Hi, small biology labs keep telling us the same thing: they have one microplate to mix, and the only shaker is a big shared one down the corridor. I'd like us to make a small bench shaker that swings a single plate round in a circle, with digital speed and time, and that stops and beeps when it's done. It has to take any standard plate (127.76 × 85.48 mm, up to 0.5 mm either way), and also 96 loose 0.2 ml tubes on the usual 9 mm grid. The tubes taper at 17° and are 5.6 mm across under the collar. Most days it'll carry a filled plate of 80 to 90 g or the tubes. The worst is a full deep-well plate, 250 g and 44 mm tall.

It must really mix 50 µl in a 96-well plate, and also swirl gently at 150 rpm. Every well should get the same motion. At no speed may it walk or lift a foot. Plates go in and out from above by hand, with 20 N at most and nothing to tighten. Keep it within 180 × 180 mm and 100 mm high without the plate, and under 3 kg. People will spill a whole plate on it and wipe it with 70% ethanol. The part the plate sits in should come off for washing without tools, and whatever holds the tubes must survive the autoclave at 121 °C. Expect eight hours every working day for five years. It runs from our stock 12 V, 2 A adapter with the 5.5 × 2.1 mm plug.

We'd sell about 3,000 a year at a middling price. We're instrument assemblers: one person builds each unit at a bench with hand tools and a small press. We have no balancing rig and won't buy one, so it has to run smoothly as assembled.

The designer's answer:

**How fast, and on what circle**

A liquid swirls in a small well only when the shaking overcomes surface tension. The usual estimate is n = √(σD / 4πVρd), where d is the orbit's diameter. For 50 µl of water in a 6.9 mm well on a 4 mm circle, n = 14 rev/s, or about 840 rpm. A 2 mm circle would need about 1,190 rpm. An 8 mm circle needs only 600 rpm, but doubles the unbalance to be countered and the room for the swing. I take 4 mm and 100 to 1,000 rpm. My load sums keep 1,200 rpm as top speed, on the safe side.

At 1,200 rpm the tray feels 0.002 m × (125.7 rad/s)² = 31.6 m/s², or 3.2 g. The 250 g plate then pulls with 7.9 N. Five years of eight-hour days is about 10,000 h, or 7 × 10⁸ turns.

**Keeping the tray from spinning**

A crank pin alone would let the tray turn about itself. Something must hold its direction and carry about 0.39 kg of tray, carrier and plate.

| Guide | At the brief's limits | Verdict |
|---|---|---|
| Three idler cranks with the drive's throw | Ordinary ball bearings, all turning one way | Chosen |
| Upright steel wires, 30 mm long | For 300 MPa at 2 mm sway they may be only 0.22 mm thick. Each buckles at about 0.3 N, so the weight alone needs 14 | Too weak against tipping |
| Two crossed slides | The middle slide moves in one direction only, so no rotating weight balances it | Shakes |

The idlers stand on a 39 mm radius at 120°. As they are not in one line, there is no dead centre. Four rigid cranks would fight over small errors, so each upper idler bearing sits in a ribbed rubber cup. At an estimated 60 N/mm, an error of 0.08 mm costs 5 N.

The motor drives the hub directly. Brushes would be a wearing part over 10,000 h, so it is a flat brushless motor, 45 × 18 mm, with Hall sensors for steady slow running.

**Balance without a balancing rig**

One fixed counterweight has to suit the usual loads. The moving parts weigh about 138 g, and the tube holder with filled tubes 117 g: 255 g × 2 mm = 510 g·mm. A 6 mm steel half ring of 26.5 mm radius gives about 550 g·mm. With 250 g aboard, 776 − 549 = 227 g·mm remain, which is 3.6 N at top speed.

Without a counterweight that plate would pull with 12.3 N and rock the unit with 1.07 N·m. With it, the moment about the feet is 7.9 N × 98 mm + 4.4 N × 68 mm − 8.7 N × 46.5 mm = 0.67 N·m.

**Keeping four feet down**

The feet stand 71 mm from the centre. One lifts at a quarter of the weight × 2 × 71 mm, which is 0.88 N·m at 2.5 kg. The base plate of 8 mm steel is not enough: without the two side ballasts of 0.44 kg the unit weighs 1.6 kg and lifts a foot at 0.57 N·m.

Moving the feet out to ±75 mm would give 0.84 N·m without them, but the feet alone would then span 170 mm. I prefer the small body and the added steel.

The steel plate also carries motor and pillars, so all four crank centres come from one piece. Countersunk screws centre them.

**Gripping the plate with nothing to tighten**

A non-slip mat would need a friction coefficient above 3. Plastic fingers alone relax under constant load. So four leaf springs of 0.3 mm stainless steel, two on the left and two in front, push the plate's flange right and back.

The nest is 128.4 × 86.2 mm. Two sprung tabs stand in its long sides, with 86.2 mm between their feet and 85.7 mm higher up. Feet 86 mm apart would leave the largest plate, 85.98 mm wide, only 0.02 mm, less than moulding can hold. At 86.2 mm it has 0.22 mm at the floor, and eases the tabs apart on its way in.

Each left spring gives an estimated 4 N, or 2.2 N on the smallest plate. The front springs are pressed back 0.1 mm less, which costs each 0.36 N. So the smallest plate is held towards the front with 3.7 N + 0.25 × (8.8 + 2.5) N = 6.5 N, short of the 7.9 N that 250 g needs at top speed. The controller therefore goes no higher than 1,000 rpm, where the need is 7.9 N × (1,000 / 1,200)² = 5.5 N.

The tubes sit in a silicone block with a plate's footprint. Solid it would weigh 154 g; hollowed from below it is 79 g, close to a filled plate, and so suits the counterweight.

**Spills and washing**

Three standoffs carry the motion through 13 mm ports in a raised boss, clearing them by 1.3 mm all round the orbit. The platform roofs the ports at every point of its circle, and a skirt under the tray hangs 1 mm below the boss's top. The deck around it falls to a drain on each side. Four pegs under the tray push into rubber grommets, so it pulls off by hand.

**Panel and power**

Display, four keys and electronics share one board behind a sloping panel, under a glued film. The motor bridge is limited to about 1.2 A, or 14 W. Jack and switch are at the rear.

**Pieces, materials and processes at 3,000 a year**

| Piece | Material | Process and what it asks |
|---|---|---|
| Housing, base | ABS | Injection moulding: even walls, draft, cored posts |
| Tray | PC-ABS | Injection moulding: floor windows under the lips; studs heat-staked over the springs |
| Leaf springs | Stainless 301 | Progressive die: bends across the grain |
| Tube block | Silicone | Rubber moulding: tapered pins |
| Feet, idler cups | NBR | Rubber moulding |
| Overlay | PC film | Warm-formed domes, then routed |
| Pane | PET | Steel-rule die |
| Ballast plate, side ballasts, counterweight | Steel S235 | Laser-cut, holes drilled, zinc-plated |
| Carrier | Aluminium 6061-T6 | Laser-cut, seats milled, hub seat bored |
| Platform | Aluminium 5052-H32 | Laser-cut, anodised |
| Pillars | Aluminium 6061-T6 | Turned, bearing seat bored on the bar |
| Hub, idler cranks | Steel 11SMnPb30 | Turned, offset pins in a second chucking |
| Board | FR4 | Four layers, reflowed |

Bought: motor, one 608 and six 625 bearings, circlip, standoffs, grommets, display, switches, jack and fasteners.

**Building it at one bench**

1. Screw the motor to the ballast plate, slip on the hub, then screw on counterweight and pillars.
2. Press bearings onto the idlers and set these in the pillars with retaining compound.
3. Push on the carrier with its hub bearing and cups, then fit the circlip. Tighten the hub's set screw with 1.5 kg on the hub, which preloads the cups.
4. Tie down the motor lead, slide in the side ballasts, then add standoffs, base and feet.
5. Plug the motor lead into the board. Fit the housing, complete with board and overlay, and its four screws from below.
6. Add platform, tray and block.

**Check against the brief**

| Target | Verdict |
|---|---|
| Plates to ±0.5 mm; tubes at 9 mm | Fit met at nominal sizes: the block's cones are 5.6 mm across, at 17° and 9 mm apart; the widest plate has 0.22 mm between the tabs' feet, the longest 0.14 mm in the nest; the smallest at 250 g is held with 6.5 N against 5.5 N needed at 1,000 rpm, the highest setting; a nest moulded over 0.14 mm short would jam the longest, so its tolerance has to be agreed with the moulder; moulded trays are to be tested for fit and hold |
| Set speed and time, stop and beep | Display, keys, controller and buzzer are on the board; to be tested |
| Mix 50 µl | 1,000 rpm against about 840 needed; to be tested with dye |
| 150 rpm swirl | 100 rpm is the lowest setting; steady running to be tested |
| Same motion in every well | Follows from the linkage; orbit to be measured at the corners |
| No walking | At worst 4.3 N, with an empty tray (549 − 276 = 273 g·mm), against about 14.7 N of grip (friction 0.6); to be tested on a wet bench |
| No foot lifts | 0.67 against 0.88 N·m by sum; to be tested, as the rubber feet give and add to the rocking |
| In and out within 20 N | About 14 N in, 13 N out; to be tested; whether the tray stays put is open |
| 180 × 180 × 100 mm | Met: 150 × 156 × 90 mm |
| Under 3 kg | Met: 2.5 kg |
| Spills, ethanol | Missed at the rear: jack and rocker are not sealed, so both must give way to splash-proof types, whose cut-outs, depth in the rear bay and price have to be worked out; the rest is to be tested |
| Tray off without tools | Push-in pegs need none; the pull, about 40 N straight up, is to be tested |
| Autoclave | Silicone suits 121 °C; to be tested |
| Five years | Even with pull, preload and misfit all on one bearing, 7 × 10⁸ turns ask for 32 N × ∛700 = 0.28 kN, and a 625 is rated above 1 kN; motor, grease and rubber cups to be tested |
| 12 V, 2 A | Met: 20 W at most, of 24 W; the jack takes the 5.5 × 2.1 mm plug |
| No balancing rig | Fixed counterweight, nothing to adjust; 0.6 N remains with the tubes and 1.6 N with an 85 g plate, and smooth running is to be tested |
| Middling price | Not costed; pieces, moulds and bench time have to be priced before release |

Weak spots I accept:
- 0.3 kg at top speed is the limit, with no reserve. The smallest plates are held only up to about 0.2 kg, or 0.3 kg at 1,000 rpm.
- The counterweight is about 23% too heavy for an 85 g plate, which leaves 1.6 N.
- The right side ballast must come off to reach the set screw.

Open points, which the model below does not settle yet:
- Splash-proof jack and rocker: no release until they are drawn in.
- A deep-well plate wants to rock: 7.9 N × 22 mm = 174 N·mm, against 105 N·mm from its weight, and still 121 N·mm at 1,000 rpm. Friction at the springs must hold the rest while it also holds the plate sideways. Both have to be worked out together, then tested; if they fall short, the leaf springs must press harder.
- Lifted by one edge, the block may take 13 N, and the tray peels off at about 14 N, too close for two estimates. The pegs must grip their grommets harder; until then the user has to steady the tray.

design.py (build123d, millimetres) builds the pieces and their assembly, and ends with product, the parts list, where each made piece names the folder of its shop programs. Its other words: bodies: what moves as one, the first standing still; joins: how the copies of a body hold; joints: a tree, each at 0 in the pose drawn; after: joints that move first; holds_by: the pair that keeps a setting, or hand, or load; loose: taken away before the rest moves; flexible: thin and springy; loops: pins that close a linkage; order: each copy with the way it comes from, and how far; show: about six seconds of the product at work; set: formed after fitting; along: threaded on before the wire is fixed; limbs: a latch, tab or flap that bends as part of its piece; carries: the load of its use; yearly: how many are made in a year; spec: the ratings, loads, sizes and flows of such a product; harnesses: wires and cables with their ends, holds and runs, cut to length; tolerances: datums, sizes and fits that matter, by piece. Part 1 of 2:

FILE: design.py
"""Single-plate orbital microplate shaker: 4 mm orbit, 100 to 1000 rpm, 12 V."""
import math
from functools import cache

from build123d import *


UP = (Align.CENTER, Align.CENTER, Align.MIN)
DOWN = (Align.CENTER, Align.CENTER, Align.MAX)
DRAFT, SHUT_OFF = 0.6, 3
PILOT, CLEAR_3, CLEAR_4 = 2.3, 3.4, 4.5  # holes for 2.9 tapping screws, M3 and M4
SINK_3, SINK_4 = 6.7, 9  # ISO 10642 heads

# Housing and base, z from their seam
SEAM_Z, WALL = 20.5, 2
ROWS = [(0, 75, 77, 4.7), (11.5, 71.5, 73.5, 4), (23.5, 67, 68.5, 3.3), (34.5, 61.5, 63, 2.6), (43.5, 55.5, 55.5, 2)]  # z, half width, half depth, squareness
SHOULDER = ROWS[-1][0]
COLLAR_R, COLLAR_TOP, DECK_R, DECK_Z = 52, 46.5, 45.5, 45.4
CROWN, DRAIN_W = 46.2, 24  # the deck falls to a drain through the collar on each side
TURRET_R, TURRET_TOP, PORT_D = 23.5, 48.5, 13  # a raised boss holds the ports in which the standoffs orbit
POSTS = [(x, y) for x in (-60, 60) for y in (-27, 27)]
POST_Z, POST_D, BOSS_D = 17.5, 10.5, 6.4
BASE_H, BASE_WALL, BASE_TAPER, LAP = 10, 2.4, 1.5, 2
FEET = [(x, y) for x in (-50, 50) for y in (-51, 51)]
FOOT_D, FOOT_H, FOOT_NOTCHES = 20, SEAM_Z - BASE_H, 6
FOOT_WEB, SLEEVE_D, SLEEVE_L, WASHER_D, WASHER_T = 5, 8, 8, 12, 1  # screwed down on the sleeve, the washer squeezes the web by 0.5
VENTS, VENT_PITCH, VENT_Y = 11, 7, 62  # slots for air and the buzzer's sound
FENCE_W, FENCE_Y, FENCE_TOP = 38, -30, 30  # keeps the motor lead's slack off rotor and counterweight

# Front panel: y runs up the slope, z out of it
PANEL_Y, PANEL_LEAN = 76.5, 21
FRONT = Plane(Location((0, -PANEL_Y, 0), (90 - PANEL_LEAN, 0, 0)))
REAR = Plane(Pos(16, 75.5, 13.5) * Rot(Z=180) * Rot(X=89))  # face of the bay for jack and power switch
OVERLAY_FOOT, OVERLAY_TOP, OVERLAY_W, OVERLAY_TOP_W, OVERLAY_R = 0.8, 43.5, 79, 53, 9
OVERLAY_SAG, OVERLAY_SAG_R = 2, 200  # its top edge dips in the middle
FILM, EMBOSS, KEY_D, KEY_PITCH, KEY_Y = 0.254, 0.3, 8, 14.2, 7.5  # 10 mil film
KEY_HOLE, KEY_LAND = (11, 9), 2.5  # the film spans this slot freely, and is glued on the land below it
KEYS = [((i - 1.5) * KEY_PITCH, KEY_Y) for i in range(4)]
WINDOW_W, WINDOW_H, WINDOW_R, WINDOW_Y = 44.5, 17.5, 1.5, 25
PANE_W, PANE_H, PANE_R, PANE_T = WINDOW_W + 3, WINDOW_H + 3, 2, 1
LCD_W, LCD_H, LCD_T, LCD_PINS, PIN_PITCH = 50, 22, 8, 18, 2.54
LCD_PIN_Y = LCD_H / 2 + 1.3
BOARD_W, BOARD_H, BOARD_T, BOARD_CUT, BOARD_Y, BOARD_DEPTH = 96, 38, 1.6, 15, 21, 10.8  # the keys' stems stand in the domes
BOARD_SCREWS = [(x, y) for x in (-30, 30) for y in (KEY_Y, 23)]
BOARD_HOLE, BOARD_PILOT, BOARD_PILOT_L = 2.7, 1.75, 6.5
SWITCH_H, SWITCH_LEGS, KEY_TRAVEL = 11, (6.5, 4.5), 0.25
BAY_W, BAY_H, JACK_AT, ROCKER_AT, ROCKER_CUT = 42, 24, (8, 0), (-10, 0), (8.5, 13.7)

# Drive
THROW = 2
BALLAST_Z, BALLAST_L, BALLAST_W, BALLAST_T = 14, 136, 116, 8
MOTOR_Z, MOTOR_D, MOTOR_H, SHAFT_D, SHAFT_L, SHAFT_FLAT = BALLAST_Z + BALLAST_T, 45, 18, 5, 8.5, 2
LEAD, TIE_AT = Rot(Z=230), 49  # the motor's lead leaves between the fence and a pillar
TIE_HOLES = [tuple((LEAD * Pos(TIE_AT, side)).position)[:2] for side in (-4.5, 4.5)]
MOTOR_SCREWS = [(p.position.X, p.position.Y) for p in PolarLocations(12.5, 3, 90)]
IDLERS = [(p.position.X, p.position.Y) for p in PolarLocations(39, 3, 90)]
BIG, SMALL = (8, 22, 7), (5, 16, 5)  # bearings 608 and 625: bore, outside, width
BIG_SEAT, SMALL_SEAT, IDLER_PIN = BIG[1] - 0.015, SMALL[1] + 0.02, SMALL[0] + 0.002  # one ring of a bearing is tight: N6, room for retaining compound, j6
CUP_SEAT, CUP_H, CUP_WALL, CUP_RIBS, CUP_RIB_W, CUP_SQUEEZE = 20, 6.5, 1.2, 6, 2.5, 0.15
SLIP = 0.01
HUB_PIN = BIG[0] - SLIP
HUB_Z = MOTOR_Z + MOTOR_H + 0.5  # clear of the rotor, so that the hub is set to the carrier's height
FLANGE_D, FLANGE_T, HUB_D, SET_Z = 32, 3, 16, 6.3
FLAT_TURN = Rot(Z=-60)  # the set screw faces the gap between two idlers
WEIGHT_R, WEIGHT_T, WEIGHT_GRIP, HEAD_ROOM = 26.5, 6, 5, 6.5  # balances a middling load: the block with 96 filled tubes
WEIGHT_SCREWS = [(-9, -9), (9, -9)]
CARRIER_Z, CARRIER_T, LEDGE = 52, 8, 1.5
BEARING_Z = CARRIER_Z + CARRIER_T - BIG[2]
HUB_SEAT = BEARING_Z - HUB_Z - 0.2  # the cups hold the bearing off this shoulder, up against the circlip
HUB_H, HUB_BODY_H, HUB_COLLAR_D, BORE_L = HUB_SEAT + BIG[2] + 2.5, HUB_SEAT - 1.5, 11, 9.5
GROOVE_D, GROOVE_W, GROOVE_Z = 7.6, 0.9, HUB_SEAT + BIG[2] + 0.1  # DIN 471
PILLAR_D, PILLAR_H, PILLAR_THREAD = 22, 22, 9
WEB_D, WEB_H, WEB_COLLAR_D, WEB_COLLAR_H = 10, CARRIER_Z - MOTOR_Z - PILLAR_H, 7, 1
EDGE = 0.4

# Side ballast, left and right of the drive, keeps the feet down with 0.3 kg at top speed
SIDE_X, SIDE_Y, SIDE_T, SIDE_R = (12, 61), (-34, 42), 25, 2
SIDE_ROOM, SIDE_PLAY = WEIGHT_R + 1.5, 0.4
SIDE_SCREWS = [(48, 4), (36, 28)]
BALLAST_SCREWS = [(side * x, y) for side in (1, -1) for x, y in SIDE_SCREWS]

# Platform, which roofs the ports and takes the tray's pegs in four grommets
STANDOFFS = [(p.position.X, p.position.Y) for p in PolarLocations(15, 3, 90)]
STANDOFF_L, STANDOFF_AF, STANDOFF_THREAD, STANDOFF_RELIEF = 10, 5.5, 6, 0.75
PLATFORM_Z, PLATFORM_L, PLATFORM_W, PLATFORM_R, PLATFORM_T = CARRIER_Z + CARRIER_T + STANDOFF_L, 84, 54, 14, 1.5
PEGS = [(x, y) for x in (-34, 34) for y in (-18, 18)]
GROMMET_BORE, GROMMET_HOLE, GROMMET_D, GROMMET_FLANGE = 5, 8, 12, 1.8

# Tray, z from its underside; it orbits the housing's centre at one throw
TRAY_Z, TRAY_H, FLOOR = 74, 16, 2
NEST_L, NEST_W, FLARE = 128.4, 86.2, 5  # SBS nest, whose walls open upward
RIM, BACK_WALL = 2.9, 1.2
TRAY_L, TRAY_W = NEST_L + 2 * RIM, NEST_W + 2 * RIM
LIP_X, LIP_Y, LIP_W, LIP_Z, LEAD_IN, FLOOR_SLOT = 40, 25, 14, 14, 1.1, 1.4
LIPS = [Rot(Z=turn) * Pos(side * along, across / 2)
        for turn, along, across in ((90, LIP_Y, NEST_L), (180, LIP_X, NEST_W), (270, LIP_Y, NEST_L), (0, LIP_X, NEST_W)) for side in (-1, 1)]
POCKET, POCKET_TOP = RIM - BACK_WALL - 0.15, 12.9  # the room under a lip; its roof slopes, so that a rising flange slides off
TAB_W, TAB_SLOT, TAB_ROOT, RIBS, RIB_PITCH = 41.6, 2.2, 37, 10, 3.7
TAB_Y, TAB_LEAN, TAB_NECK = 43.1, 0.25, 44.7  # SBS nest, 86.2 between the tabs' feet and 85.7 higher up
TONGUE_L, TONGUE_T = 9, 1.2  # the floor is thinned from below where a tab hinges
GAP_W, GAP_DEPTH = 20, 8
PEG_D, PEG_SEAT = GROMMET_BORE + 0.4, TRAY_Z - PLATFORM_Z - PLATFORM_T - GROMMET_FLANGE
SKIRT_H, SKIRT_T, SKIRT_PLAY = 6, 1.4, 0.5  # reaches below the turret's top

# Leaf springs under the left and front lips clamp a plate's flange against the opposite sides; y outward from the nest's face
SPRINGS = LIPS[:4]
STRIP, STRIP_R, STRIP_CORNER, LEAF_W, LEAF_GAP, LEAF_TOP, ROOT_R = 0.3, 1.2, 0.45, 5, 2.5, 11, 0.9  # the frame's legs and bridge flex with the leaf
RECESS = FLOOR - TONGUE_T  # sinks a spring's foot and the heads of its studs into the floor
SPRING_Y, SPRING_Z, SPRING_TOP, SPRING_FOOT = POCKET - STRIP / 2, RECESS - STRIP / 2, POCKET_TOP - 0.2, 8
FRAME_PATH = [(SPRING_Y, SPRING_TOP), (SPRING_Y, SPRING_Z), (-SPRING_FOOT, SPRING_Z)]
LEAF_PATH = [(SPRING_Y, SPRING_TOP), (SPRING_Y, LEAF_TOP - 1.3), (-1.75, 3.8), (-1.4, 2.8)]  # free: a plate presses it back by 1.1, in front by 1
STUDS, STUD_D, STUD_HOLE, STUD_HEAD = [(-3.5, -4.5), (3.5, -4.5)], 1.5, 1.7, 3.2

# Tube block: SBS plate footprint, 96 cones for 0.2 ml tubes
BLOCK_L, BLOCK_W, BLOCK_H = 127.76, 85.48, 13.5
BLOCK_TOP_W = 86.2  # its long sides lean out against the tabs
WELL_PITCH, WELL_D, WELL_DEPTH, WELL_CONE = 9, 5.6, 11.5, 17  # depth and cone
BLOCK_WALL, WELL_WALL = 3.5, 1.5  # hollow from below, to the mass of a filled microplate


def plan(z, a, b, n, inset=0):
    """The body's rounded-square outline at one height; n = 2 is a circle."""
    turns = [k * math.tau / 48 for k in range(48)]
    radii = [(abs(math.cos(t) / (a - inset)) ** n + abs(math.sin(t) / (b - inset)) ** n) ** (-1 / n) for t in turns]
    points = [Vector(r * math.cos(t), r * math.sin(t), z) for r, t in zip(radii, turns)]
    return Face(Wire(Edge.make_spline(points[12:] + points[:12], periodic=True, parameters=list(range(49)))))


def band(*levels):
    """A solid of the seam's outline through (z, inset) levels."""
    with BuildPart() as solid:
        loft([plan(z, *ROWS[0][1:], inset) for z, inset in levels], ruled=True)
    return solid.part


@cache
def overlay_outline(margin=0):
    with BuildSketch() as outline:
        foot, top, high = OVERLAY_W / 2 + margin, OVERLAY_TOP_W / 2 + margin, OVERLAY_TOP + margin
        Polygon((-foot, OVERLAY_FOOT), (foot, OVERLAY_FOOT), (top, high), (0, high - OVERLAY_SAG), (-top, high), align=None)
        fillet(outline.vertices().sort_by(Axis.X)[2], OVERLAY_SAG_R)
        fillet(outline.vertices().group_by(Axis.Y)[-1], OVERLAY_R + margin)
    return outline.sketch


def rear_bay(inset):
    with BuildPart() as bay:
        with BuildSketch(REAR.offset(-inset)) as face, Locations((0, -inset / 2)):
            Trapezoid(BAY_W - 2 * inset, BAY_H - inset, 90 - SHUT_OFF)
            fillet(face.vertices(), 4 - inset)
        extrude(amount=-16, taper=-SHUT_OFF)
    return bay.part


@cache
def housing_outside():
    with BuildPart() as body:
        loft([plan(*row) for row in ROWS])
        with BuildSketch(FRONT.offset(0.5)):  # the panel stands out of the dome at its top
            add(overlay_outline(0.3))
            split(bisect_by=Plane.XZ.offset(-12), keep=Keep.BOTTOM)
        extrude(amount=-8, taper=-30)
        split(bisect_by=FRONT, keep=Keep.BOTTOM)
        add(rear_bay(0))
        with BuildSketch(Plane.XZ) as collar:
            Polygon((0, SHOULDER), (COLLAR_R + 2.5, SHOULDER), (COLLAR_R + 0.3, SHOULDER + 0.6), (COLLAR_R - 0.7, COLLAR_TOP),
                    (DECK_R + 1.5, COLLAR_TOP), (DECK_R, DECK_Z), (TURRET_R + 1, CROWN), (TURRET_R, TURRET_TOP), (0, TURRET_TOP), align=None)
            fillet(collar.vertices().sort_by(Axis.X)[3:8], 1.8)
        revolve(axis=Axis.Z)
        with BuildSketch(Plane.XY.offset(DECK_Z - 0.1)), GridLocations(2 * COLLAR_R, 0, 2, 1):
            RectangleRounded(2 * (COLLAR_R - DECK_R + 1), DRAIN_W, 3)
        extrude(amount=2, taper=-30, mode=Mode.SUBTRACT)
    return body.part


@cache
def housing_room():
    with BuildPart() as rails:  # the board is screwed to these
        with BuildSketch(Plane.XY.offset(0.5)), Locations(*[(x, -PANEL_Y) for x, _ in BOARD_SCREWS[::2]]):
            Rectangle(4.3, 39)
        extrude(amount=SHOULDER, taper=-DRAFT)
        split(bisect_by=FRONT.offset(-BOARD_DEPTH))
    with BuildPart() as room:
        loft([plan(*row, WALL * (1.1 + 0.22 * (row[0] / SHOULDER) ** 2)) for row in ROWS])
        for face in (FRONT, Plane.XY.offset(SHOULDER)):
            split(bisect_by=face.offset(-WALL), keep=Keep.BOTTOM)
        with BuildSketch(Plane.XZ), Locations((0, -WALL)):
            Polygon((0, SHOULDER), (COLLAR_R - 0.5, SHOULDER), (COLLAR_R - 2.5, DECK_Z), (DECK_R, DECK_Z), (TURRET_R - 0.5, CROWN),
                    (TURRET_R - 1.5, TURRET_TOP), (0, TURRET_TOP), align=None)
        revolve(axis=Axis.Z)
        with BuildSketch(FRONT.offset(-WALL)):
            add(overlay_outline(-0.6))
            split(bisect_by=Plane.XZ.offset(-12), keep=Keep.BOTTOM)
        extrude(amount=-9, taper=-15)
        add(rear_bay(WALL))
        with Locations(*[(x, y, TURRET_TOP) for x, y in STANDOFFS]):
            Cone(PORT_D / 2 + 0.1, PORT_D / 2, WALL, align=DOWN)
        with Locations(*[(x, y, POST_Z) for x, y in POSTS]):  # bosses for the case screws
            Cone(BOSS_D / 2, BOSS_D / 2 + 0.25, 22, align=UP, mode=Mode.SUBTRACT)
            Cone(PILOT / 2, PILOT / 2 - 0.11, 11.5, align=UP)
        add(rails.part, mode=Mode.SUBTRACT)
    return room.part


@cache
def housing_tongue():
    return band((-LAP, 1.4), (0, 1.3)) - band((-LAP, 2.3), (0, 2.35))


@cache
def front_openings():
    with BuildPart() as openings:
        with BuildSketch(FRONT):
            with Locations((0, WINDOW_Y)):
                RectangleRounded(WINDOW_W, WINDOW_H, WINDOW_R)
            with Locations(*[(x, OVERLAY_FOOT + KEY_LAND + KEY_HOLE[1] / 2) for x, _ in KEYS]):
                SlotOverall(*KEY_HOLE)
        extrude(amount=WALL / math.cos(math.radians(PANEL_LEAN)), dir=(0, 1, 0))
        with BuildSketch(FRONT), Locations((0, WINDOW_Y - 0.2)):
            RectangleRounded(PANE_W + 0.5, PANE_H + 0.9, PANE_R)
        extrude(amount=PANE_T / math.cos(math.radians(PANEL_LEAN)), dir=(0, 1, 0))
    return openings.part


@cache
def rear_openings():
    with BuildPart() as openings:
        with BuildSketch(REAR):
            with Locations(JACK_AT):
                Circle(4.1)
            with Locations(ROCKER_AT):
                Rectangle(*ROCKER_CUT)
        extrude(amount=WALL + 0.5, dir=(0, -1, 0))
    return openings.part


def make_housing():
    with BuildPart() as housing:
        add(housing_outside())
        add(housing_room(), mode=Mode.SUBTRACT)
        add(housing_tongue())
        add([front_openings(), rear_openings()], mode=Mode.SUBTRACT)
        with Locations(FRONT.offset(-BOARD_DEPTH)), Locations(*BOARD_SCREWS):
            Cylinder(BOARD_PILOT / 2, BOARD_PILOT_L, align=UP, mode=Mode.SUBTRACT)
    return housing.part


@cache
def base_outside():
    with BuildPart() as body:
        add(band((-BASE_H, BASE_TAPER), (0, 0)))
        fillet(body.edges().sort_by(Axis.Z)[0], 2.5)
    return body.part


@cache
def base_room():
    floor = BASE_WALL - BASE_H
    with BuildPart() as room:
        add(band((floor, BASE_WALL + 1.7), (floor + 0.8, BASE_WALL + 1), (-LAP - 0.4, BASE_WALL + 0.2)))
        add(band((-LAP - 0.4, 1.2), (0, 1)))
        with Locations(*[(x, y, floor) for x, y in FEET]):  # the ballast plate lies on these
            Cone(SLEEVE_D / 2 + 2.1, SLEEVE_D / 2 + 2, BALLAST_Z - SEAM_Z - floor, align=UP, mode=Mode.SUBTRACT)
    return room.part


@cache
def base_posts():
    with BuildPart() as posts:
        with Locations(*[(x, y, POST_Z) for x, y in POSTS]):
            Cone(POST_D / 2 + 0.5, POST_D / 2, POST_Z + BASE_H - BASE_WALL, align=DOWN)
        with BuildSketch(Plane.XY.offset(FENCE_TOP)), Locations((0, FENCE_Y)):
            SlotOverall(FENCE_W, 1.2)
        extrude(amount=BASE_WALL - BASE_H - FENCE_TOP, taper=-DRAFT)
        extrude(plan(BASE_WALL - BASE_H, *ROWS[0][1:], 2 * BASE_WALL), BASE_WALL / 2, dir=(0, 0, -1))  # the floor into which their roots blend
        fillet([edge for root in posts.faces().sort_by(Axis.Z).filter_by(Plane.XY)[1].inner_wires() for edge in root.edges()], BASE_WALL / 2)
    return posts.part


@cache
def base_holes():
    with BuildPart() as holes:
        with Locations(*[(x, y, -BASE_H) for x, y in POSTS]):
            Cone(4, 3.5, BASE_H + POST_Z - BASE_WALL, align=UP)
            Cylinder(CLEAR_3 / 2 + 0.1, BASE_H + POST_Z, align=UP)
        with Locations(*[(x, y, BALLAST_Z - SEAM_Z) for x, y in FEET]):
            Cone(SLEEVE_D / 2 + 0.35, SLEEVE_D / 2 + 0.25, BALLAST_Z - FOOT_H, align=DOWN)
        with BuildSketch(Plane.XY.offset(-BASE_H)), GridLocations(VENT_PITCH, 2 * VENT_Y, VENTS, 2):
            SlotOverall(12, 2.2, rotation=90)
        extrude(amount=BASE_WALL, taper=SHUT_OFF)
    return holes.part


def make_base():
    with BuildPart() as base:
        add(base_outside())
        add(base_room(), mode=Mode.SUBTRACT)
        add(base_posts())
        add(base_holes(), mode=Mode.SUBTRACT)
    return base.part


def make_foot():
    """80 Shore A, so that the unit does not sway on it at top speed."""
    with BuildPart() as foot:
        Cylinder(FOOT_D / 2, FOOT_H, align=UP)
        fillet(foot.edges().sort_by(Axis.Z)[0], 2)
        Cylinder(WASHER_D / 2 + 0.25, FOOT_H - FOOT_WEB, align=UP, mode=Mode.SUBTRACT)
        Hole(SLEEVE_D / 2 - 0.1)  # stretched over the sleeve
        with PolarLocations(FOOT_D / 2, FOOT_NOTCHES, 30):
            Box(10, 2, 3, align=UP, mode=Mode.SUBTRACT)
    return foot.part


def embossed(level, depth, outline):
    """A slab whose top face carries the four key domes."""
    with BuildPart() as slab:
        with BuildSketch(Plane.XY.offset(level)):
            add(outline)
        extrude(amount=-depth)
        with Locations(*[(x, y, level) for x, y in KEYS]):
            Cone(KEY_D / 2, KEY_D / 4, EMBOSS, align=UP)
    return slab.part


def make_overlay():
    with BuildPart() as overlay:
        add(embossed(FILM, FILM, overlay_outline()))
        add(embossed(0, FILM, overlay_outline()), mode=Mode.SUBTRACT)
        with BuildSketch(), Locations((0, WINDOW_Y)):
            RectangleRounded(WINDOW_W, WINDOW_H, WINDOW_R)
        extrude(amount=FILM, mode=Mode.SUBTRACT)
    return overlay.part


def make_pane():
    with BuildPart() as pane:
        with BuildSketch():
            RectangleRounded(PANE_W, PANE_H, PANE_R)
        extrude(amount=PANE_T)
    return pane.part


@cache
def tray_windows():
    """The rooms under the lips, open through the floor, and the recesses under the tabs' hinges and for the springs' feet."""
    with BuildPart() as window:
        with BuildSketch(Plane.YZ):
            Polygon((-FLOOR_SLOT, 0), (RIM - BACK_WALL, 0), (POCKET, POCKET_TOP), (0, LIP_Z), align=None)
        extrude(amount=LIP_W, both=True)
        with BuildSketch():
            Rectangle(LIP_W + 3.5, 10)
        extrude(amount=TRAY_H, taper=SHUT_OFF, mode=Mode.INTERSECT)
    with BuildPart() as windows:
        with Locations(*LIPS):
            add(window.part)
        with BuildSketch():
            with GridLocations(0, 2 * TAB_Y - TONGUE_L, 1, 2):
                Rectangle(TAB_W + TAB_SLOT, TONGUE_L)
            with Locations(*SPRINGS), Locations((0, 1)):
                Rectangle(LIP_W + 3, SPRING_FOOT + 2.5, align=(Align.CENTER, Align.MAX))
        extrude(amount=RECESS, taper=55)
    return windows.part


def platform_outline(margin=0):
    with BuildSketch() as outline:
        RectangleRounded(PLATFORM_L + 2 * margin, PLATFORM_W + 2 * margin, PLATFORM_R + margin)
    return outline.sketch


def make_tray(staked=True):
    outer = TRAY_W / 2 - 0.3
    with BuildPart() as tab:
        with BuildSketch(Plane.YZ):  # spring tab with a neck and a flared lead-in
            Polygon((TAB_Y, FLOOR), (TAB_Y, 0), (outer - 0.2, 0), (outer - 0.2, 11), (TAB_NECK, 12.5), (TAB_NECK, 13.5),
                    (outer + 0.1, 15), (outer + 0.1, TRAY_H), (NEST_W / 2 + LEAD_IN, TRAY_H), (TAB_Y - TAB_LEAN, 13), align=None)
        extrude(amount=TAB_W / 2, both=True)
        with BuildSketch(Plane.YZ):
            Polygon((outer - 0.4, 0), (outer + 0.5, 0), (outer + 0.5, 9.5), (outer - 0.4, 11), align=None)
        rib = extrude(amount=RIB_PITCH / 2 - 0.5, both=True, mode=Mode.PRIVATE)
        with GridLocations(RIB_PITCH, 0, RIBS, 1):
            add(rib)
    with BuildPart() as lip:
        with BuildSketch(Plane.YZ):
            Polygon((0, LIP_Z), (POCKET, POCKET_TOP), (POCKET, TRAY_H), (LEAD_IN, TRAY_H), align=None)
        extrude(amount=LIP_W / 2, both=True)
    with BuildPart() as stud, Locations((0, 0, RECESS - STRIP)):  # heat-staked over a spring's foot
        end = STUD_HEAD if staked else STUD_D
        Cylinder(STUD_D / 2, STRIP, align=UP)
        Cylinder(end / 2, (RECESS - STRIP) * (STUD_HEAD / end) ** 2, align=DOWN)
    with BuildPart() as peg:
        with BuildSketch(Plane.XZ):  # squeezes its grommet against the platform's hole
            Polygon((1.1, 0), (1.2, -SKIRT_H), (2.1, -SKIRT_H), (PEG_D / 2 - 0.04, 1 - SKIRT_H), (PEG_D / 2, -PEG_SEAT),
                    (4.5, -PEG_SEAT), (5.5, 0), align=None)
        revolve(axis=Axis.Z)
    with BuildPart() as tray:
        with BuildSketch():
            RectangleRounded(TRAY_L, TRAY_W, 1.2)
        extrude(amount=TRAY_H, taper=DRAFT)
        with BuildSketch(Plane.XY.offset(FLOOR)):
            RectangleRounded(NEST_L, NEST_W, 0.5)
        extrude(amount=TRAY_H, taper=-FLARE, mode=Mode.SUBTRACT)
        with Locations(*LIPS):
            add(lip.part)
        add(tray_windows(), mode=Mode.SUBTRACT)
        with Locations(*SPRINGS), Locations(*STUDS):
            add(stud.part)
        with BuildSketch(), GridLocations(0, NEST_W + 5.2, 1, 2):  # leaves the floor's edge inside the tabs' feet
            Rectangle(TAB_W + TAB_SLOT, 5)
        extrude(amount=TRAY_H, mode=Mode.SUBTRACT)
        with PolarLocations(0, 2):
            add(tab.part)
        with BuildSketch():
            with GridLocations(TAB_W + TAB_SLOT, 2 * TAB_ROOT + 9, 2, 2):
                SlotOverall(12, TAB_SLOT, rotation=90)
            with Locations((TRAY_L / 2, 0)):  # finger gap
                RectangleRounded(2 * GAP_DEPTH, GAP_W, 1.5)
        extrude(amount=TRAY_H, taper=-DRAFT, mode=Mode.SUBTRACT)
        extrude(platform_outline(SKIRT_PLAY + SKIRT_T), -SKIRT_H, taper=1)
        extrude(platform_outline(SKIRT_PLAY), -SKIRT_H, taper=-1, mode=Mode.SUBTRACT)
        with Locations(*PEGS):
            add(peg.part)
    return tray.part


def make_leaf_spring():
    def strip(path):
        with BuildSketch(Plane.YZ) as section:
            with BuildLine():
                FilletPolyline(*path, radius=STRIP_R + STRIP / 2)
            trace(line_width=STRIP)
        return section.sketch

    def corners():
        return spring.edges().filter_by(lambda edge: math.isclose(edge.length, STRIP, abs_tol=0.001))

    with BuildPart() as spring:
        extrude(strip(FRAME_PATH), LIP_W / 2, both=True)
        with Locations((0, -FLOOR_SLOT)):
            Box(LEAF_W + 2 * LEAF_GAP, FLOOR_SLOT + RIM, LEAF_TOP, align=(Align.CENTER, Align.MIN, Align.MIN), mode=Mode.SUBTRACT)
        extrude(strip(LEAF_PATH), LEAF_W / 2, both=True)
        fillet(corners().filter_by_position(Axis.Z, LEAF_TOP - STRIP, LEAF_TOP + STRIP), ROOT_R)
        fillet(corners(), STRIP_CORNER)
        with Locations(*STUDS):
            Hole(STUD_HOLE / 2)
    return spring.part


def make_tube_block():
    slope, hollow = math.tan(math.radians(WELL_CONE / 2)), BLOCK_H - BLOCK_WALL
    with BuildPart() as block:
        for z, width in ((0, BLOCK_W), (BLOCK_H, BLOCK_TOP_W)):
            with BuildSketch(Plane.XY.offset(z)):
                RectangleRounded(BLOCK_L, width, 1.6)
        loft(ruled=True)
        with BuildSketch():
            RectangleRounded(BLOCK_L - 2 * BLOCK_WALL, BLOCK_W - 2 * BLOCK_WALL, 3)
        extrude(amount=hollow, taper=2, mode=Mode.SUBTRACT)
        with GridLocations(WELL_PITCH, WELL_PITCH, 12, 8):
            Cone(WELL_D / 2 + WELL_WALL - BLOCK_H * slope, WELL_D / 2 + WELL_WALL - BLOCK_WALL * slope, hollow, align=UP)
            with Locations((0, 0, BLOCK_H)):
                Cone(WELL_D / 2 - WELL_DEPTH * slope, WELL_D / 2, WELL_DEPTH, align=DOWN, mode=Mode.SUBTRACT)
    return block.part


def make_platform():
    with BuildPart() as platform:
        extrude(platform_outline(), PLATFORM_T)
        for places, d in ((PEGS, GROMMET_HOLE), (STANDOFFS, CLEAR_3)):
            with Locations(*places):
                Hole(d / 2)
    return platform.part


def make_ballast_plate():
    with BuildPart() as plate:
        with BuildSketch() as outline:
            RectangleRounded(BALLAST_L, BALLAST_W, 12)
            with Locations(*[(math.copysign(BALLAST_L / 2, x), y) for x, y in POSTS]):
                SlotCenterToCenter(BALLAST_L - 2 * POSTS[-1][0], POST_D + 4, mode=Mode.SUBTRACT)
            fillet([v for v in outline.vertices(Select.LAST) if abs(v.X) > BALLAST_L / 2 - 1], 3)
            with Locations((0, FENCE_Y)):
                SlotCenterToCenter(FENCE_W - 4, BALLAST_T, mode=Mode.SUBTRACT)
        extrude(amount=BALLAST_T)
        with Locations(*FEET, *BALLAST_SCREWS):
            Hole(2)  # M4
        with Locations(*TIE_HOLES):
            Hole(CLEAR_4 / 2)
        for places, d, sink in ((MOTOR_SCREWS, CLEAR_3, SINK_3), (IDLERS, CLEAR_4, SINK_4)):  # the cones centre motor and pillars
            with Locations(*[Location(p, (180, 0, 0)) for p in places]):
                CounterSinkHole(d / 2, sink / 2, counter_sink_angle=90)
    return plate.part


def make_side_ballast():
    (left, right), (near, far), corner = SIDE_X, SIDE_Y, (Align.MIN, Align.MIN)
    (pillar_x, pillar_y), (post_x, post_y) = IDLERS[-1], POSTS[-1]
    pillar_r, post_r = PILLAR_D / 2 + SIDE_PLAY, POST_D / 2 + 1.5
    with BuildPart() as ballast:
        with BuildSketch() as outline:
            with Locations((left, near)):
                Rectangle(post_x - post_r - left, far - near, align=corner)
            with Locations((left, -post_y)):
                Rectangle(right - left, 2 * post_y, align=corner)
            with Locations(*POSTS):
                Circle(post_r, mode=Mode.SUBTRACT)
            Circle(SIDE_ROOM, mode=Mode.SUBTRACT)
            SlotCenterPoint((0, pillar_y), (pillar_x, pillar_y), 2 * pillar_r, mode=Mode.SUBTRACT)  # slides in against a pillar
            offset(amount=-SIDE_R)
            offset(amount=SIDE_R)  # rounds the outside corners
        extrude(amount=SIDE_T)
        with Locations(*SIDE_SCREWS):
            Hole(CLEAR_4 / 2)
    return ballast.part


def make_pillar():
    with BuildPart() as pillar:
        Cylinder(PILLAR_D / 2, PILLAR_H, align=UP)
        with Locations((0, 0, PILLAR_H)):
            CounterBoreHole(SMALL[1] / 2 - LEDGE, SMALL_SEAT / 2, SMALL[2], PILLAR_H - PILLAR_THREAD)
        chamfer(pillar.edges().group_by(Axis.Z)[-1], EDGE)
        Hole(2)  # M4
    return pillar.part


def make_idler_crank():
    with BuildPart() as crank:
        Cylinder(WEB_D / 2, WEB_H - 2 * WEB_COLLAR_H)
        with Locations(Pos(0, THROW / 2), Rot(X=180) * Pos(0, THROW / 2)):
            Cylinder(WEB_COLLAR_D / 2, WEB_H / 2, align=UP)
            Cylinder(IDLER_PIN / 2, WEB_H / 2 + SMALL[2], align=UP)
        chamfer(crank.edges().group_by(Axis.Z)[0] + crank.edges().group_by(Axis.Z)[-1], EDGE)
    return crank.part


def make_idler_cup():
    """Seat of an upper idler bearing, 50 Shore A: its ribs take up errors of throw and centre."""
    bore, seat, step = SMALL[1] / 2 - CUP_SQUEEZE, CUP_SEAT / 2, SMALL[2] - CUP_SQUEEZE
    with BuildPart() as cup:
        Cylinder(seat + 0.1, CUP_H, align=UP)
        Hole(seat - CUP_WALL)
        with BuildSketch(Plane.XZ):
            Polygon((bore, 1), (bore + 0.6, 0), (seat - 0.5, 0), (seat - 0.5, CUP_H), (SMALL[1] / 2 - LEDGE, CUP_H),
                    (SMALL[1] / 2 - LEDGE, step), (bore, step), align=None)
        rib = extrude(amount=CUP_RIB_W / 2, both=True, mode=Mode.PRIVATE)
        with PolarLocations(0, CUP_RIBS):
            add(rib)
    return cup.part


def make_eccentric_hub():
    with BuildPart() as hub:
        Cylinder(FLANGE_D / 2, FLANGE_T, align=UP)
        Cylinder(HUB_D / 2, HUB_BODY_H, align=UP)
        with Locations((0, THROW)):
            Cylinder(HUB_COLLAR_D / 2, HUB_SEAT, align=UP)
            Cylinder(HUB_PIN / 2, HUB_H, align=UP)
        chamfer(hub.edges().sort_by(Axis.Z)[-1], EDGE)
        with BuildSketch(Plane.XY.offset(GROOVE_Z)), Locations((0, THROW)):
            Circle(BIG[0])
            Circle(GROOVE_D / 2, mode=Mode.SUBTRACT)
        extrude(amount=GROOVE_W, mode=Mode.SUBTRACT)
        Cylinder(SHAFT_D / 2, BORE_L, align=UP, mode=Mode.SUBTRACT)
        with Locations(*WEIGHT_SCREWS):
            Hole(1.5)  # M3
        with Locations(FLAT_TURN * Location((0, 0, SET_Z), (-90, 0, 0))):
            Cylinder(1.5, HUB_D, align=UP, mode=Mode.SUBTRACT)  # M3 set screw on the shaft's flat
    return hub.part


def make_counterweight():
    with BuildPart() as weight:
        with BuildSketch() as outline:
            Circle(WEIGHT_R)
            Circle(HUB_D / 2 + 0.4, mode=Mode.SUBTRACT)
            split(bisect_by=Plane.XZ)
            fillet(outline.vertices(), 1.5)
        extrude(amount=WEIGHT_T)
        with Locations(*[(x, y, WEIGHT_T) for x, y in WEIGHT_SCREWS]):  # the heads pass under the carrier
            CounterBoreHole(CLEAR_3 / 2, HEAD_ROOM / 2, WEIGHT_T - WEIGHT_GRIP)
    return weight.part


@cache
def carrier_outline():
    with BuildSketch() as outline:
        Circle(BIG[1] / 2 + 5)
        with Locations(*IDLERS):
            Circle(CUP_SEAT / 2 + 3)
        with PolarLocations(0, len(IDLERS)):
            Rectangle(12, IDLERS[0][1], align=(Align.CENTER, Align.MIN))
        offset(amount=2)
        offset(amount=-2)  # rounds the inside corners
    return outline.sketch


def make_carrier():
    with BuildPart() as carrier:
        extrude(carrier_outline(), CARRIER_T)
        with Locations((0, 0, CARRIER_T)):  # the hub's bearing holds the carrier down
            CounterBoreHole(BIG[1] / 2 - LEDGE, BIG_SEAT / 2, BIG[2])
        with Locations(*[Location(p, (180, 0, 0)) for p in IDLERS]):  # the idlers' cups hold it up
            CounterBoreHole(SMALL[1] / 2 - LEDGE, CUP_SEAT / 2, CUP_H)
        with Locations(*STANDOFFS):
            Hole(1.5)  # M3
    return carrier.part


def make_board():
    """Its parts face into the housing; display and keys stand on its underside."""
    with BuildPart() as board:
        with BuildSketch() as outline:
            with Locations((0, BOARD_Y)):
                Rectangle(BOARD_W, BOARD_H)
            chamfer(outline.vertices().group_by(Axis.Y)[-1], BOARD_CUT)
            with Locations(*BOARD_SCREWS):
                Circle(BOARD_HOLE / 2, mode=Mode.SUBTRACT)
            with Locations((0, WINDOW_Y + LCD_PIN_Y)), GridLocations(PIN_PITCH, 0, LCD_PINS, 1):
                Circle(0.5, mode=Mode.SUBTRACT)
            with Locations(*KEYS), GridLocations(*SWITCH_LEGS, 2, 2):
                Circle(0.55, mode=Mode.SUBTRACT)
        extrude(amount=BOARD_T)
    return board.part


# Bought parts, without their insides


def make_motor_stator():
    with BuildPart() as stator:
        Cylinder(MOTOR_D / 2, 4, align=UP)
        Cylinder(MOTOR_D / 2 - 3, MOTOR_H - 3, align=UP)
        with Locations(*MOTOR_SCREWS):
            Cylinder(1.5, 5, align=UP, mode=Mode.SUBTRACT)
        Hole(SHAFT_D / 2 + 0.02)
    return stator.part


def make_motor_rotor():
    with BuildPart() as rotor:
        with Locations((0, 0, 5)):
            Cylinder(MOTOR_D / 2, MOTOR_H - 6, align=UP)
            Cylinder(MOTOR_D / 2 - 2.5, MOTOR_H - 7.5, align=UP, mode=Mode.SUBTRACT)
        with Locations((0, 0, MOTOR_H)):
            Cylinder(5, 1, align=DOWN)
        with Locations((0, 0, 1)):
            Cylinder((SHAFT_D - SLIP) / 2, MOTOR_H + SHAFT_L - 1, align=UP)
        with Locations((0, SHAFT_FLAT + 1, MOTOR_H + 1)):
            Box(SHAFT_D, 2, SHAFT_L, align=UP, mode=Mode.SUBTRACT)
    return rotor.part


def make_ring(bore, outside, width):
    with BuildPart() as ring:
        Cylinder(outside / 2, width, align=UP)
        Hole(bore / 2)
    return ring.part


def make_circlip():
    with BuildPart() as clip:
        with BuildSketch():
            with Locations((0, 0.3)):
                Circle(5)
            with Locations((0, -5)):
                Rectangle(6.6, 5)
            Circle(7, mode=Mode.INTERSECT)
            with Locations((-2.1, -5.4), (2.1, -5.4)):
                Circle(0.6, mode=Mode.SUBTRACT)
            Circle(GROOVE_D / 2, mode=Mode.SUBTRACT)
            Rectangle(1.8, 8, align=(Align.CENTER, Align.MAX), mode=Mode.SUBTRACT)
        extrude(amount=0.8)
    return clip.part


def make_screw(d, length, head_d, head_h):
    with BuildPart() as screw:
        Cylinder(head_d / 2, head_h, align=UP)
        fillet(screw.edges().sort_by(Axis.Z)[-1], head_h / 2)
        Cylinder(d / 2, length, align=DOWN)
        with Locations((0, 0, head_h)), PolarLocations(0, 2, angular_range=180):
            Box(d, 0.7, head_h, mode=Mode.SUBTRACT)
    return screw.part


def make_socket_screw(d, length, head_d, key, dome=0):
    """Countersunk, or with a button head of that height."""
    with BuildPart() as screw:
        if dome:
            Cylinder(head_d / 2, dome, align=UP)
            fillet(screw.edges().sort_by(Axis.Z)[-1], dome - 0.25)
        else:
            Cone(d / 2, head_d / 2, (head_d - d) / 2, align=DOWN)
        Cylinder(d / 2, length, align=DOWN)
        with BuildSketch(Plane.XY.offset(dome)):
            RegularPolygon(key / 2, 6, major_radius=False)
        extrude(amount=-0.4 * d, mode=Mode.SUBTRACT)
    return screw.part


def make_standoff():
    with BuildPart() as standoff:
        Cylinder(0.59 * STANDOFF_AF, STANDOFF_L, align=UP)
        chamfer(standoff.edges().filter_by(GeomType.CIRCLE), 0.08 * STANDOFF_AF)
        with BuildSketch():
            RegularPolygon(STANDOFF_AF / 2, 6, major_radius=False, rotation=30)
        extrude(amount=STANDOFF_L, mode=Mode.INTERSECT)
        with Locations((0, 0, STANDOFF_L)):
            Hole(1.5, STANDOFF_THREAD)
        Cylinder(1.175, STANDOFF_RELIEF, align=DOWN)
        with Locations((0, 0, -STANDOFF_RELIEF)):
            Cylinder(1.5, STANDOFF_THREAD - STANDOFF_RELIEF, align=DOWN)
        chamfer(standoff.edges().group_by(Axis.Z)[0], 0.3)
    return standoff.part


def make_grommet():
    with BuildPart() as grommet:
        with Locations((0, 0, -GROMMET_FLANGE), (0, 0, PLATFORM_T)):
            Cylinder(GROMMET_D / 2, GROMMET_FLANGE, align=UP)
        fillet(grommet.edges().filter_by(GeomType.CIRCLE), 0.7)
        Cylinder(GROMMET_HOLE / 2, PLATFORM_T, align=UP)
        Hole(GROMMET_BORE / 2)
    return grommet.part


def make_set_screw():
    with BuildPart() as screw:
        Cylinder(1.5, 6, align=DOWN)
        with BuildSketch():
            RegularPolygon(0.75, 6, major_radius=False)
        extrude(amount=-2, mode=Mode.SUBTRACT)
    return screw.part


def make_display():
    with BuildPart() as display:
        Box(LCD_W, LCD_H, LCD_T, align=UP)
        Box(LCD_W - 4, LCD_H, 2.5, align=UP, mode=Mode.SUBTRACT)  # the backlight stands on two feet
        with Locations((0, LCD_PIN_Y, LCD_T - 1.5)), GridLocations(PIN_PITCH, 0, LCD_PINS, 1):
            Box(0.6, 0.3, LCD_T + 1.5, align=DOWN)
            Box(0.6, 2, 0.3, align=(Align.CENTER, Align.MAX, Align.MAX))
    return display.part


def make_display_digits():
    bars = dict(a=(0, 3.6, 0), b=(1.8, 1.8, 90), c=(1.8, -1.8, 90), d=(0, -3.6, 0), e=(-1.8, -1.8, 90), f=(-1.8, 1.8, 90), g=(0, 0, 0))
    lit = {-17: "bc", -11.8: "abged", -6.6: "abcdef", -1.4: "abcdef", 9: "abgcd", 14.2: "abcdef"}
    with BuildPart() as digits:
        with BuildSketch():
            for x, segments in lit.items():
                with Locations(*[Location((x + u, v - 0.8), turn) for u, v, turn in map(bars.get, segments)]):
                    SlotOverall(3.1, 0.8)
        extrude(amount=0.05)
    return digits.part


def make_key_switch():
    with BuildPart() as body:
        Box(6, 6, 3.5, align=UP)
        with Locations((0, 0, 2.2)):
            Cylinder(1.85, 2, align=UP, mode=Mode.SUBTRACT)
        with Locations((0, 0, 1.3)), GridLocations(*SWITCH_LEGS, 2, 2):
            Box(0.6, 0.7, 4.5, align=DOWN)
    return body.part


def make_key_button():
    with BuildPart() as button, Locations((0, 0, SWITCH_H)):
        Cylinder(1.75, SWITCH_H - 2.2 - KEY_TRAVEL, align=DOWN)
    return button.part


def make_jack():
    with BuildPart() as jack:
        Cylinder(5, 2, align=UP)
        Cylinder(4, 8, align=DOWN)
        Cylinder(3.25, 13, align=DOWN)
        with Locations((0, 0, -7.5)):
            add(make_ring(2, 5.6, 9.5), mode=Mode.SUBTRACT)
    return jack.part


def make_jack_nut():
    with BuildPart() as nut:
        with BuildSketch():
            RegularPolygon(6.5, 6, major_radius=False)
            Circle(4, mode=Mode.SUBTRACT)
        extrude(amount=4)
    return nut.part


def make_power_switch():
    with BuildPart() as body:
        Box(10.5, 15, 1.5, align=UP)
        Box(8.2, 13.4, 10.5, align=DOWN)
        with BuildSketch(Plane.YZ):  # snap wedges
            Polygon((6.6, -7), (7.3, -WALL - 0.1), (6.6, -WALL), align=None)
            mirror(about=Plane.YZ)
        extrude(amount=2, both=True)
        Box(6.8, 11.2, 8, mode=Mode.SUBTRACT)
        with Locations((0, 0, -10.5), (0, 5, -10.5)):
            Box(2.8, 0.8, 6, align=DOWN)
    return body.part


def make_power_rocker():
    with BuildPart() as rocker:
        with BuildSketch(Plane.YZ):
            Circle(5.45)
            Polygon((0, 1.1), (-5.5, 2.2), (-5.5, -2), (5.5, -2), (5.5, 2.2), align=None, mode=Mode.INTERSECT)
        extrude(amount=3.3, both=True)
    return rocker.part

front, rear = Pos(Z=SEAM_Z) * FRONT.location, Pos(Z=SEAM_Z) * REAR.location
orbit, flip = Pos(Y=THROW), Rot(X=180)

if __name__ == "__main__":
    foot, pillar, crank, switch, button = make_foot(), make_pillar(), make_idler_crank(), make_key_switch(), make_key_button()
    inner, outer = make_ring(SMALL[0], 8.5, SMALL[2]), make_ring(9.1, *SMALL[1:])  # bearings without their balls
    sleeve, washer = make_ring(4.3, SLEEVE_D, SLEEVE_L), make_ring(4.3, WASHER_D, WASHER_T)
    m3, m4, long_m4 = make_screw(3, 8, 5.6, 2.4), make_screw(4, 16, 8, 3.1), make_screw(4, 30, 8, 3.1)
    small, short = make_screw(2.2, 6.5, 4.2, 1.8), make_screw(2.9, 9.5, 5.5, 2.4)
    sunk_m3, sunk_m4, domed_m3 = make_socket_screw(3, 12, SINK_3, 2), make_socket_screw(4, 16, SINK_4, 2.5), make_socket_screw(3, 6, 5.7, 2, 1.65)
    cup, standoff, grommet, spring, ballast = make_idler_cup(), make_standoff(), make_grommet(), make_leaf_spring(), make_side_ballast()
    seats = [Pos(x, y, MOTOR_Z + PILLAR_H - SMALL[2]) for x, y in IDLERS] + [orbit * Pos(x, y, CARRIER_Z) for x, y in IDLERS]
    assembly = Compound(children=[
        Pos(Z=SEAM_Z) * make_base(),  # Base-1
        Pos(Z=SEAM_Z) * make_housing(),  # Housing-1
        *[Pos(x, y, SEAM_Z + POST_Z - BASE_WALL) * flip * short for x, y in POSTS],  # Case screw
        *[Pos(x, y) * foot for x, y in FEET],  # Foot
        *[Pos(x, y, BALLAST_Z - SLEEVE_L) * sleeve for x, y in FEET],  # Foot sleeve
        *[Pos(x, y, BALLAST_Z - SLEEVE_L) * flip * washer for x, y in FEET],  # Foot washer
        *[Pos(x, y, BALLAST_Z - SLEEVE_L - WASHER_T) * flip * m4 for x, y in FEET],  # Foot screw, thread lock
        Pos(Z=BALLAST_Z) * make_ballast_plate(),  # Ballast plate-1
        *[place * ballast for place in (Pos(Z=MOTOR_Z), Pos(Z=MOTOR_Z + SIDE_T) * Rot(Y=180))],  # Side ballast
        *[Pos(x, y, MOTOR_Z + SIDE_T) * long_m4 for x, y in BALLAST_SCREWS],  # Ballast screw, thread lock
        Pos(Z=MOTOR_Z) * make_motor_stator(),  # Motor stator-1
        Pos(Z=MOTOR_Z) * FLAT_TURN * make_motor_rotor(),  # Motor rotor-1
        *[Pos(x, y, BALLAST_Z) * flip * sunk_m3 for x, y in MOTOR_SCREWS],  # Motor screw, thread lock
        *[Pos(x, y, MOTOR_Z) * pillar for x, y in IDLERS],  # Pillar
        *[Pos(x, y, BALLAST_Z) * flip * sunk_m4 for x, y in IDLERS],  # Pillar screw, thread lock
        *[seat * inner for seat in seats],  # Idler bearing inner
        *[seat * outer for seat in seats],  # Idler bearing outer
        *[Pos(x, y + THROW / 2, CARRIER_Z - WEB_H / 2) * crank for x, y in IDLERS],  # Idler crank
        Pos(Z=HUB_Z) * make_eccentric_hub(),  # Eccentric hub-1
        FLAT_TURN * Location((0, SHAFT_FLAT + 6, HUB_Z + SET_Z), (-90, 0, 0)) * make_set_screw(),  # Set screw, thread lock-1
        Pos(Z=HUB_Z + FLANGE_T) * make_counterweight(),  # Counterweight-1
        *[Pos(x, y, HUB_Z + FLANGE_T + WEIGHT_GRIP) * m3 for x, y in WEIGHT_SCREWS],  # Weight screw, thread lock
        orbit * Pos(Z=BEARING_Z) * make_ring(BIG[0], 12.5, BIG[2]),  # Hub bearing inner-1
        orbit * Pos(Z=BEARING_Z) * make_ring(13.1, *BIG[1:]),  # Hub bearing outer-1
        orbit * Pos(Z=BEARING_Z + BIG[2]) * make_circlip(),  # Circlip-1
        orbit * Pos(Z=CARRIER_Z) * make_carrier(),  # Carrier-1
        *[orbit * Pos(x, y, CARRIER_Z) * cup for x, y in IDLERS],  # Idler cup
        *[orbit * Pos(x, y, PLATFORM_Z - STANDOFF_L) * standoff for x, y in STANDOFFS],  # Standoff, thread lock
        orbit * Pos(Z=PLATFORM_Z) * make_platform(),  # Platform-1
        *[orbit * Pos(x, y, PLATFORM_Z) * grommet for x, y in PEGS],  # Grommet
        *[orbit * Pos(x, y, PLATFORM_Z + PLATFORM_T) * domed_m3 for x, y in STANDOFFS],  # Platform screw, thread lock
        orbit * Pos(Z=TRAY_Z) * make_tray(),  # Tray-1
        *[orbit * Pos(Z=TRAY_Z) * place * spring for place in SPRINGS],  # Leaf spring
        orbit * Pos(Z=TRAY_Z + FLOOR) * make_tube_block(),  # Tube block-1
        front * make_overlay(),  # Overlay-1
        front * Pos(0, WINDOW_Y, -PANE_T) * make_pane(),  # Pane-1
        front * Pos(Z=-BOARD_DEPTH) * Rot(Y=180) * make_board(),  # Board-1
        *[front * Pos(x, y, -BOARD_DEPTH - BOARD_T) * flip * small for x, y in BOARD_SCREWS],  # Board screw
        front * Pos(0, WINDOW_Y, -BOARD_DEPTH) * make_display(),  # Display-1
        front * Pos(0, WINDOW_Y, LCD_T - BOARD_DEPTH) * make_display_digits(),  # Display digits-1
        *[front * Pos(x, y, -BOARD_DEPTH) * switch for x, y in KEYS],  # Key switch
        *[front * Pos(x, y, -BOARD_DEPTH) * button for x, y in KEYS],  # Key button
        rear * Pos(*JACK_AT) * make_jack(),  # Jack-1
        rear * Pos(*JACK_AT, -WALL) * flip * Rot(Z=30) * make_jack_nut(),  # Jack nut-1
        rear * Pos(*ROCKER_AT) * make_power_switch(),  # Power switch-1
        rear * Pos(*ROCKER_AT, 0.75) * Rot(X=-11) * make_power_rocker(),  # Power rocker-1
    ])


def copies(name, last, first=1):
    return [f"{name}-{i}" for i in range(first, last + 1)]


def point(place, *local):
    return list((place * Pos(*local)).position)


def limb(name, place, corner, opposite, root_z, way, angle):
    """The part of the tray between two corners, which hinges about its place's x."""
    a, b = point(place, *corner), point(place, *opposite)
    return {"name": name, "of": "Tray-1", "box": [list(map(min, a, b)), list(map(max, a, b))], "range": [0, angle],
            "at": point(orbit * place, 0, 0, TRAY_Z + root_z), "axis": list(place.x_axis.direction * way)}


Z, BELOW = [0, 0, 1], [0, 0, -1]
OUT, IN, REAR_OUT, REAR_IN = (list(v) for v in (FRONT.z_dir, -FRONT.z_dir, REAR.z_dir, -REAR.z_dir))
BLOCK_HOLDS = [["Tray-1", "Tube block-1"], *copies("Leaf spring", 4)]
KEY_NAMES = ["menu key", "up key", "down key", "start key"]
LEAD_OUT, LEAD_ROW = list(LEAD.x_axis.direction), list(LEAD.y_axis.direction)
PHASES = {"W": "blue", "V": "green", "U": "yellow"}
SENSORS = {"GND": "black", "+3V3": "red", "H1": "white", "H2": "grey", "H3": "brown"}
MOTOR = "flat brushless outer-rotor motor 45 x 18 with Hall sensors, 12 V 15 W, 2000 rpm, 50 N mm, shaft 5 with flat"  # sensors for 3.3 V
LCD = "segment LCD 6 digits, negative, white backlight 3 V 20 mA, 18 pins at 2.54, 50 x 22"
TACT = "tactile switch 6 x 6 x 11, through-hole, 1.6 N"
ROCKER = "miniature snap-in rocker switch with solder tags, 1-pole, 3 A, 3 N"

product = {
    "name": "Microplate shaker with digital control",
    "yearly": 3000,
    "pieces": {
        "Housing": {"folder": "housing", "material": "ABS", "finish": "#f4f4f4 plastic"},
        "Base": {"folder": "base", "material": "ABS", "finish": "#404244 plastic"},
        "Foot": {"folder": "foot", "material": "rubber NBR", "finish": "black rubber"},
        "Tray": {"folder": "tray", "material": "PC-ABS", "finish": "#222222 plastic", "set": True},
        "Leaf spring": {"folder": "leaf_spring", "material": "stainless spring steel 301", "finish": "stainless steel", "flexible": True},
        "Tube block": {"folder": "tube_block", "material": "silicone", "finish": "black rubber"},
        "Overlay": {"folder": "overlay", "material": "PC", "finish": "#4d5858 plastic"},
        "Pane": {"folder": "pane", "material": "PET", "finish": "clear"},
        "Ballast plate": {"folder": "ballast_plate", "material": "mild steel S235", "finish": "zinc steel"},
        "Side ballast": {"folder": "side_ballast", "material": "mild steel S235", "finish": "zinc steel"},
        "Counterweight": {"folder": "counterweight", "material": "mild steel S235", "finish": "zinc steel"},
        "Pillar": {"folder": "pillar", "material": "aluminium 6061-T6", "finish": "aluminium"},
        "Idler crank": {"folder": "idler_crank", "material": "free-cutting steel 11SMnPb30", "finish": "blackened steel"},
        "Eccentric hub": {"folder": "eccentric_hub", "material": "free-cutting steel 11SMnPb30", "finish": "blackened steel"},
        "Carrier": {"folder": "carrier", "material": "aluminium 6061-T6", "finish": "aluminium"},
        "Idler cup": {"folder": "idler_cup", "material": "rubber NBR", "finish": "black rubber"},
        "Platform": {"folder": "platform", "material": "aluminium 5052-H32", "finish": "black anodised aluminium"},
        "Board": {"folder": "board", "material": "FR4", "finish": "green"},
        "Motor stator": {"bought": MOTOR, "material": "steel", "finish": "black paint", "grams": 55,
                         "threads": [{"male": False, "d": 3, "pitch": 0.5, "from": [x, y, 0], "to": [x, y, 5]} for x, y in MOTOR_SCREWS]},
        "Motor rotor": {"bought": MOTOR, "material": "steel", "finish": "zinc steel", "grams": 45},
        "Idler bearing inner": {"bought": "BEARING 625"},  # all bearings are sealed, of normal clearance
        "Idler bearing outer": {"bought": "BEARING 625"},
        "Hub bearing inner": {"bought": "BEARING 608"},
        "Hub bearing outer": {"bought": "BEARING 608"},
        "Circlip": {"bought": "shaft circlip DIN 471 8 x 0.8, groove 7.6 x 0.9", "material": "spring steel", "finish": "blackened steel", "grams": 0.24, "flexible": True},
        "Display": {"bought": LCD, "material": "glass", "finish": "black plastic", "grams": 12},
        "Display digits": {"bought": LCD, "material": "polariser film", "finish": "white plastic", "grams": 0.01},
        "Key switch": {"bought": TACT, "material": "PA6", "finish": "black plastic", "grams": 0.25},
        "Key button": {"bought": TACT, "material": "acetal (POM)", "finish": "black plastic", "grams": 0.1},
        "Power switch": {"bought": ROCKER, "material": "PA6", "finish": "black plastic", "grams": 1.4},
        "Power rocker": {"bought": ROCKER, "material": "PA6", "finish": "black plastic", "grams": 0.5},
        "Jack": {"bought": "JACK 5.5x2.1"},
        "Jack nut": {"bought": "ISO4035 M8x1"},
        "Motor screw, thread lock": {"bought": "ISO10642 M3x12"},
        "Weight screw, thread lock": {"bought": "ISO7045 M3x8"},
        "Set screw, thread lock": {"bought": "ISO4026 M3x6"},
        "Pillar screw, thread lock": {"bought": "ISO10642 M4x16"},
        "Ballast screw, thread lock": {"bought": "ISO7045 M4x30"},
        "Foot screw, thread lock": {"bought": "ISO7045 M4x16"},
        "Foot sleeve": {"bought": "aluminium round spacer M4 x 8, plain, outside 8", "material": "aluminium", "finish": "aluminium", "grams": 0.8},
        "Foot washer": {"bought": "large or penny washer ISO7093 M4, 12 x 1, zinc steel", "material": "steel", "finish": "zinc steel", "grams": 0.8},
        "Case screw": {"bought": "TAPPING 2.9x9.5"},
        "Board screw": {"bought": "TAPPING 2.2x6.5"},
        "Platform screw, thread lock": {"bought": "ISO7380 M3x6", "finish": "stainless steel"},
        "Standoff, thread lock": {"bought": "male-female hexagon standoff M3 x 10 + 6, 5.5 across flats, brass", "material": "brass", "finish": "nickel", "grams": 2.23,
                                  "threads": [{"male": male, "d": 3, "pitch": 0.5, "from": [0, 0, z - relief], "to": [0, 0, z - STANDOFF_THREAD]}
                                              for male, z, relief in ((True, 0, STANDOFF_RELIEF), (False, STANDOFF_L, 0))]},
        "Grommet": {"bought": "rubber grommet for an 8 mm hole, 8 x 5, 1.5 mm panel", "material": "rubber", "finish": "black rubber", "grams": 0.5, "flexible": True},
    },
    "bodies": {
        "frame": ["Base-1"],
        "crank": ["Motor rotor-1", "Eccentric hub-1", "Set screw, thread lock-1", "Counterweight-1", *copies("Weight screw, thread lock", 2), "Hub bearing inner-1", "Circlip-1"],
        "platform": ["Carrier-1", "Hub bearing outer-1", *copies("Idler cup", 3), *copies("Idler bearing outer", 6, 4),
                     *copies("Standoff, thread lock", 3), "Platform-1", *copies("Platform screw, thread lock", 3), *copies("Grommet", 4)],
        **{f"idler {i}": [f"Idler crank-{i}", f"Idler bearing inner-{i}", f"Idler bearing inner-{i + 3}"] for i in (1, 2, 3)},
        "tray": ["Tray-1", *copies("Leaf spring", 4)],
        "block": ["Tube block-1"],
        **{key: [f"Key button-{i}"] for i, key in enumerate(KEY_NAMES, 1)},
        "rocker": ["Power rocker-1"],
    },
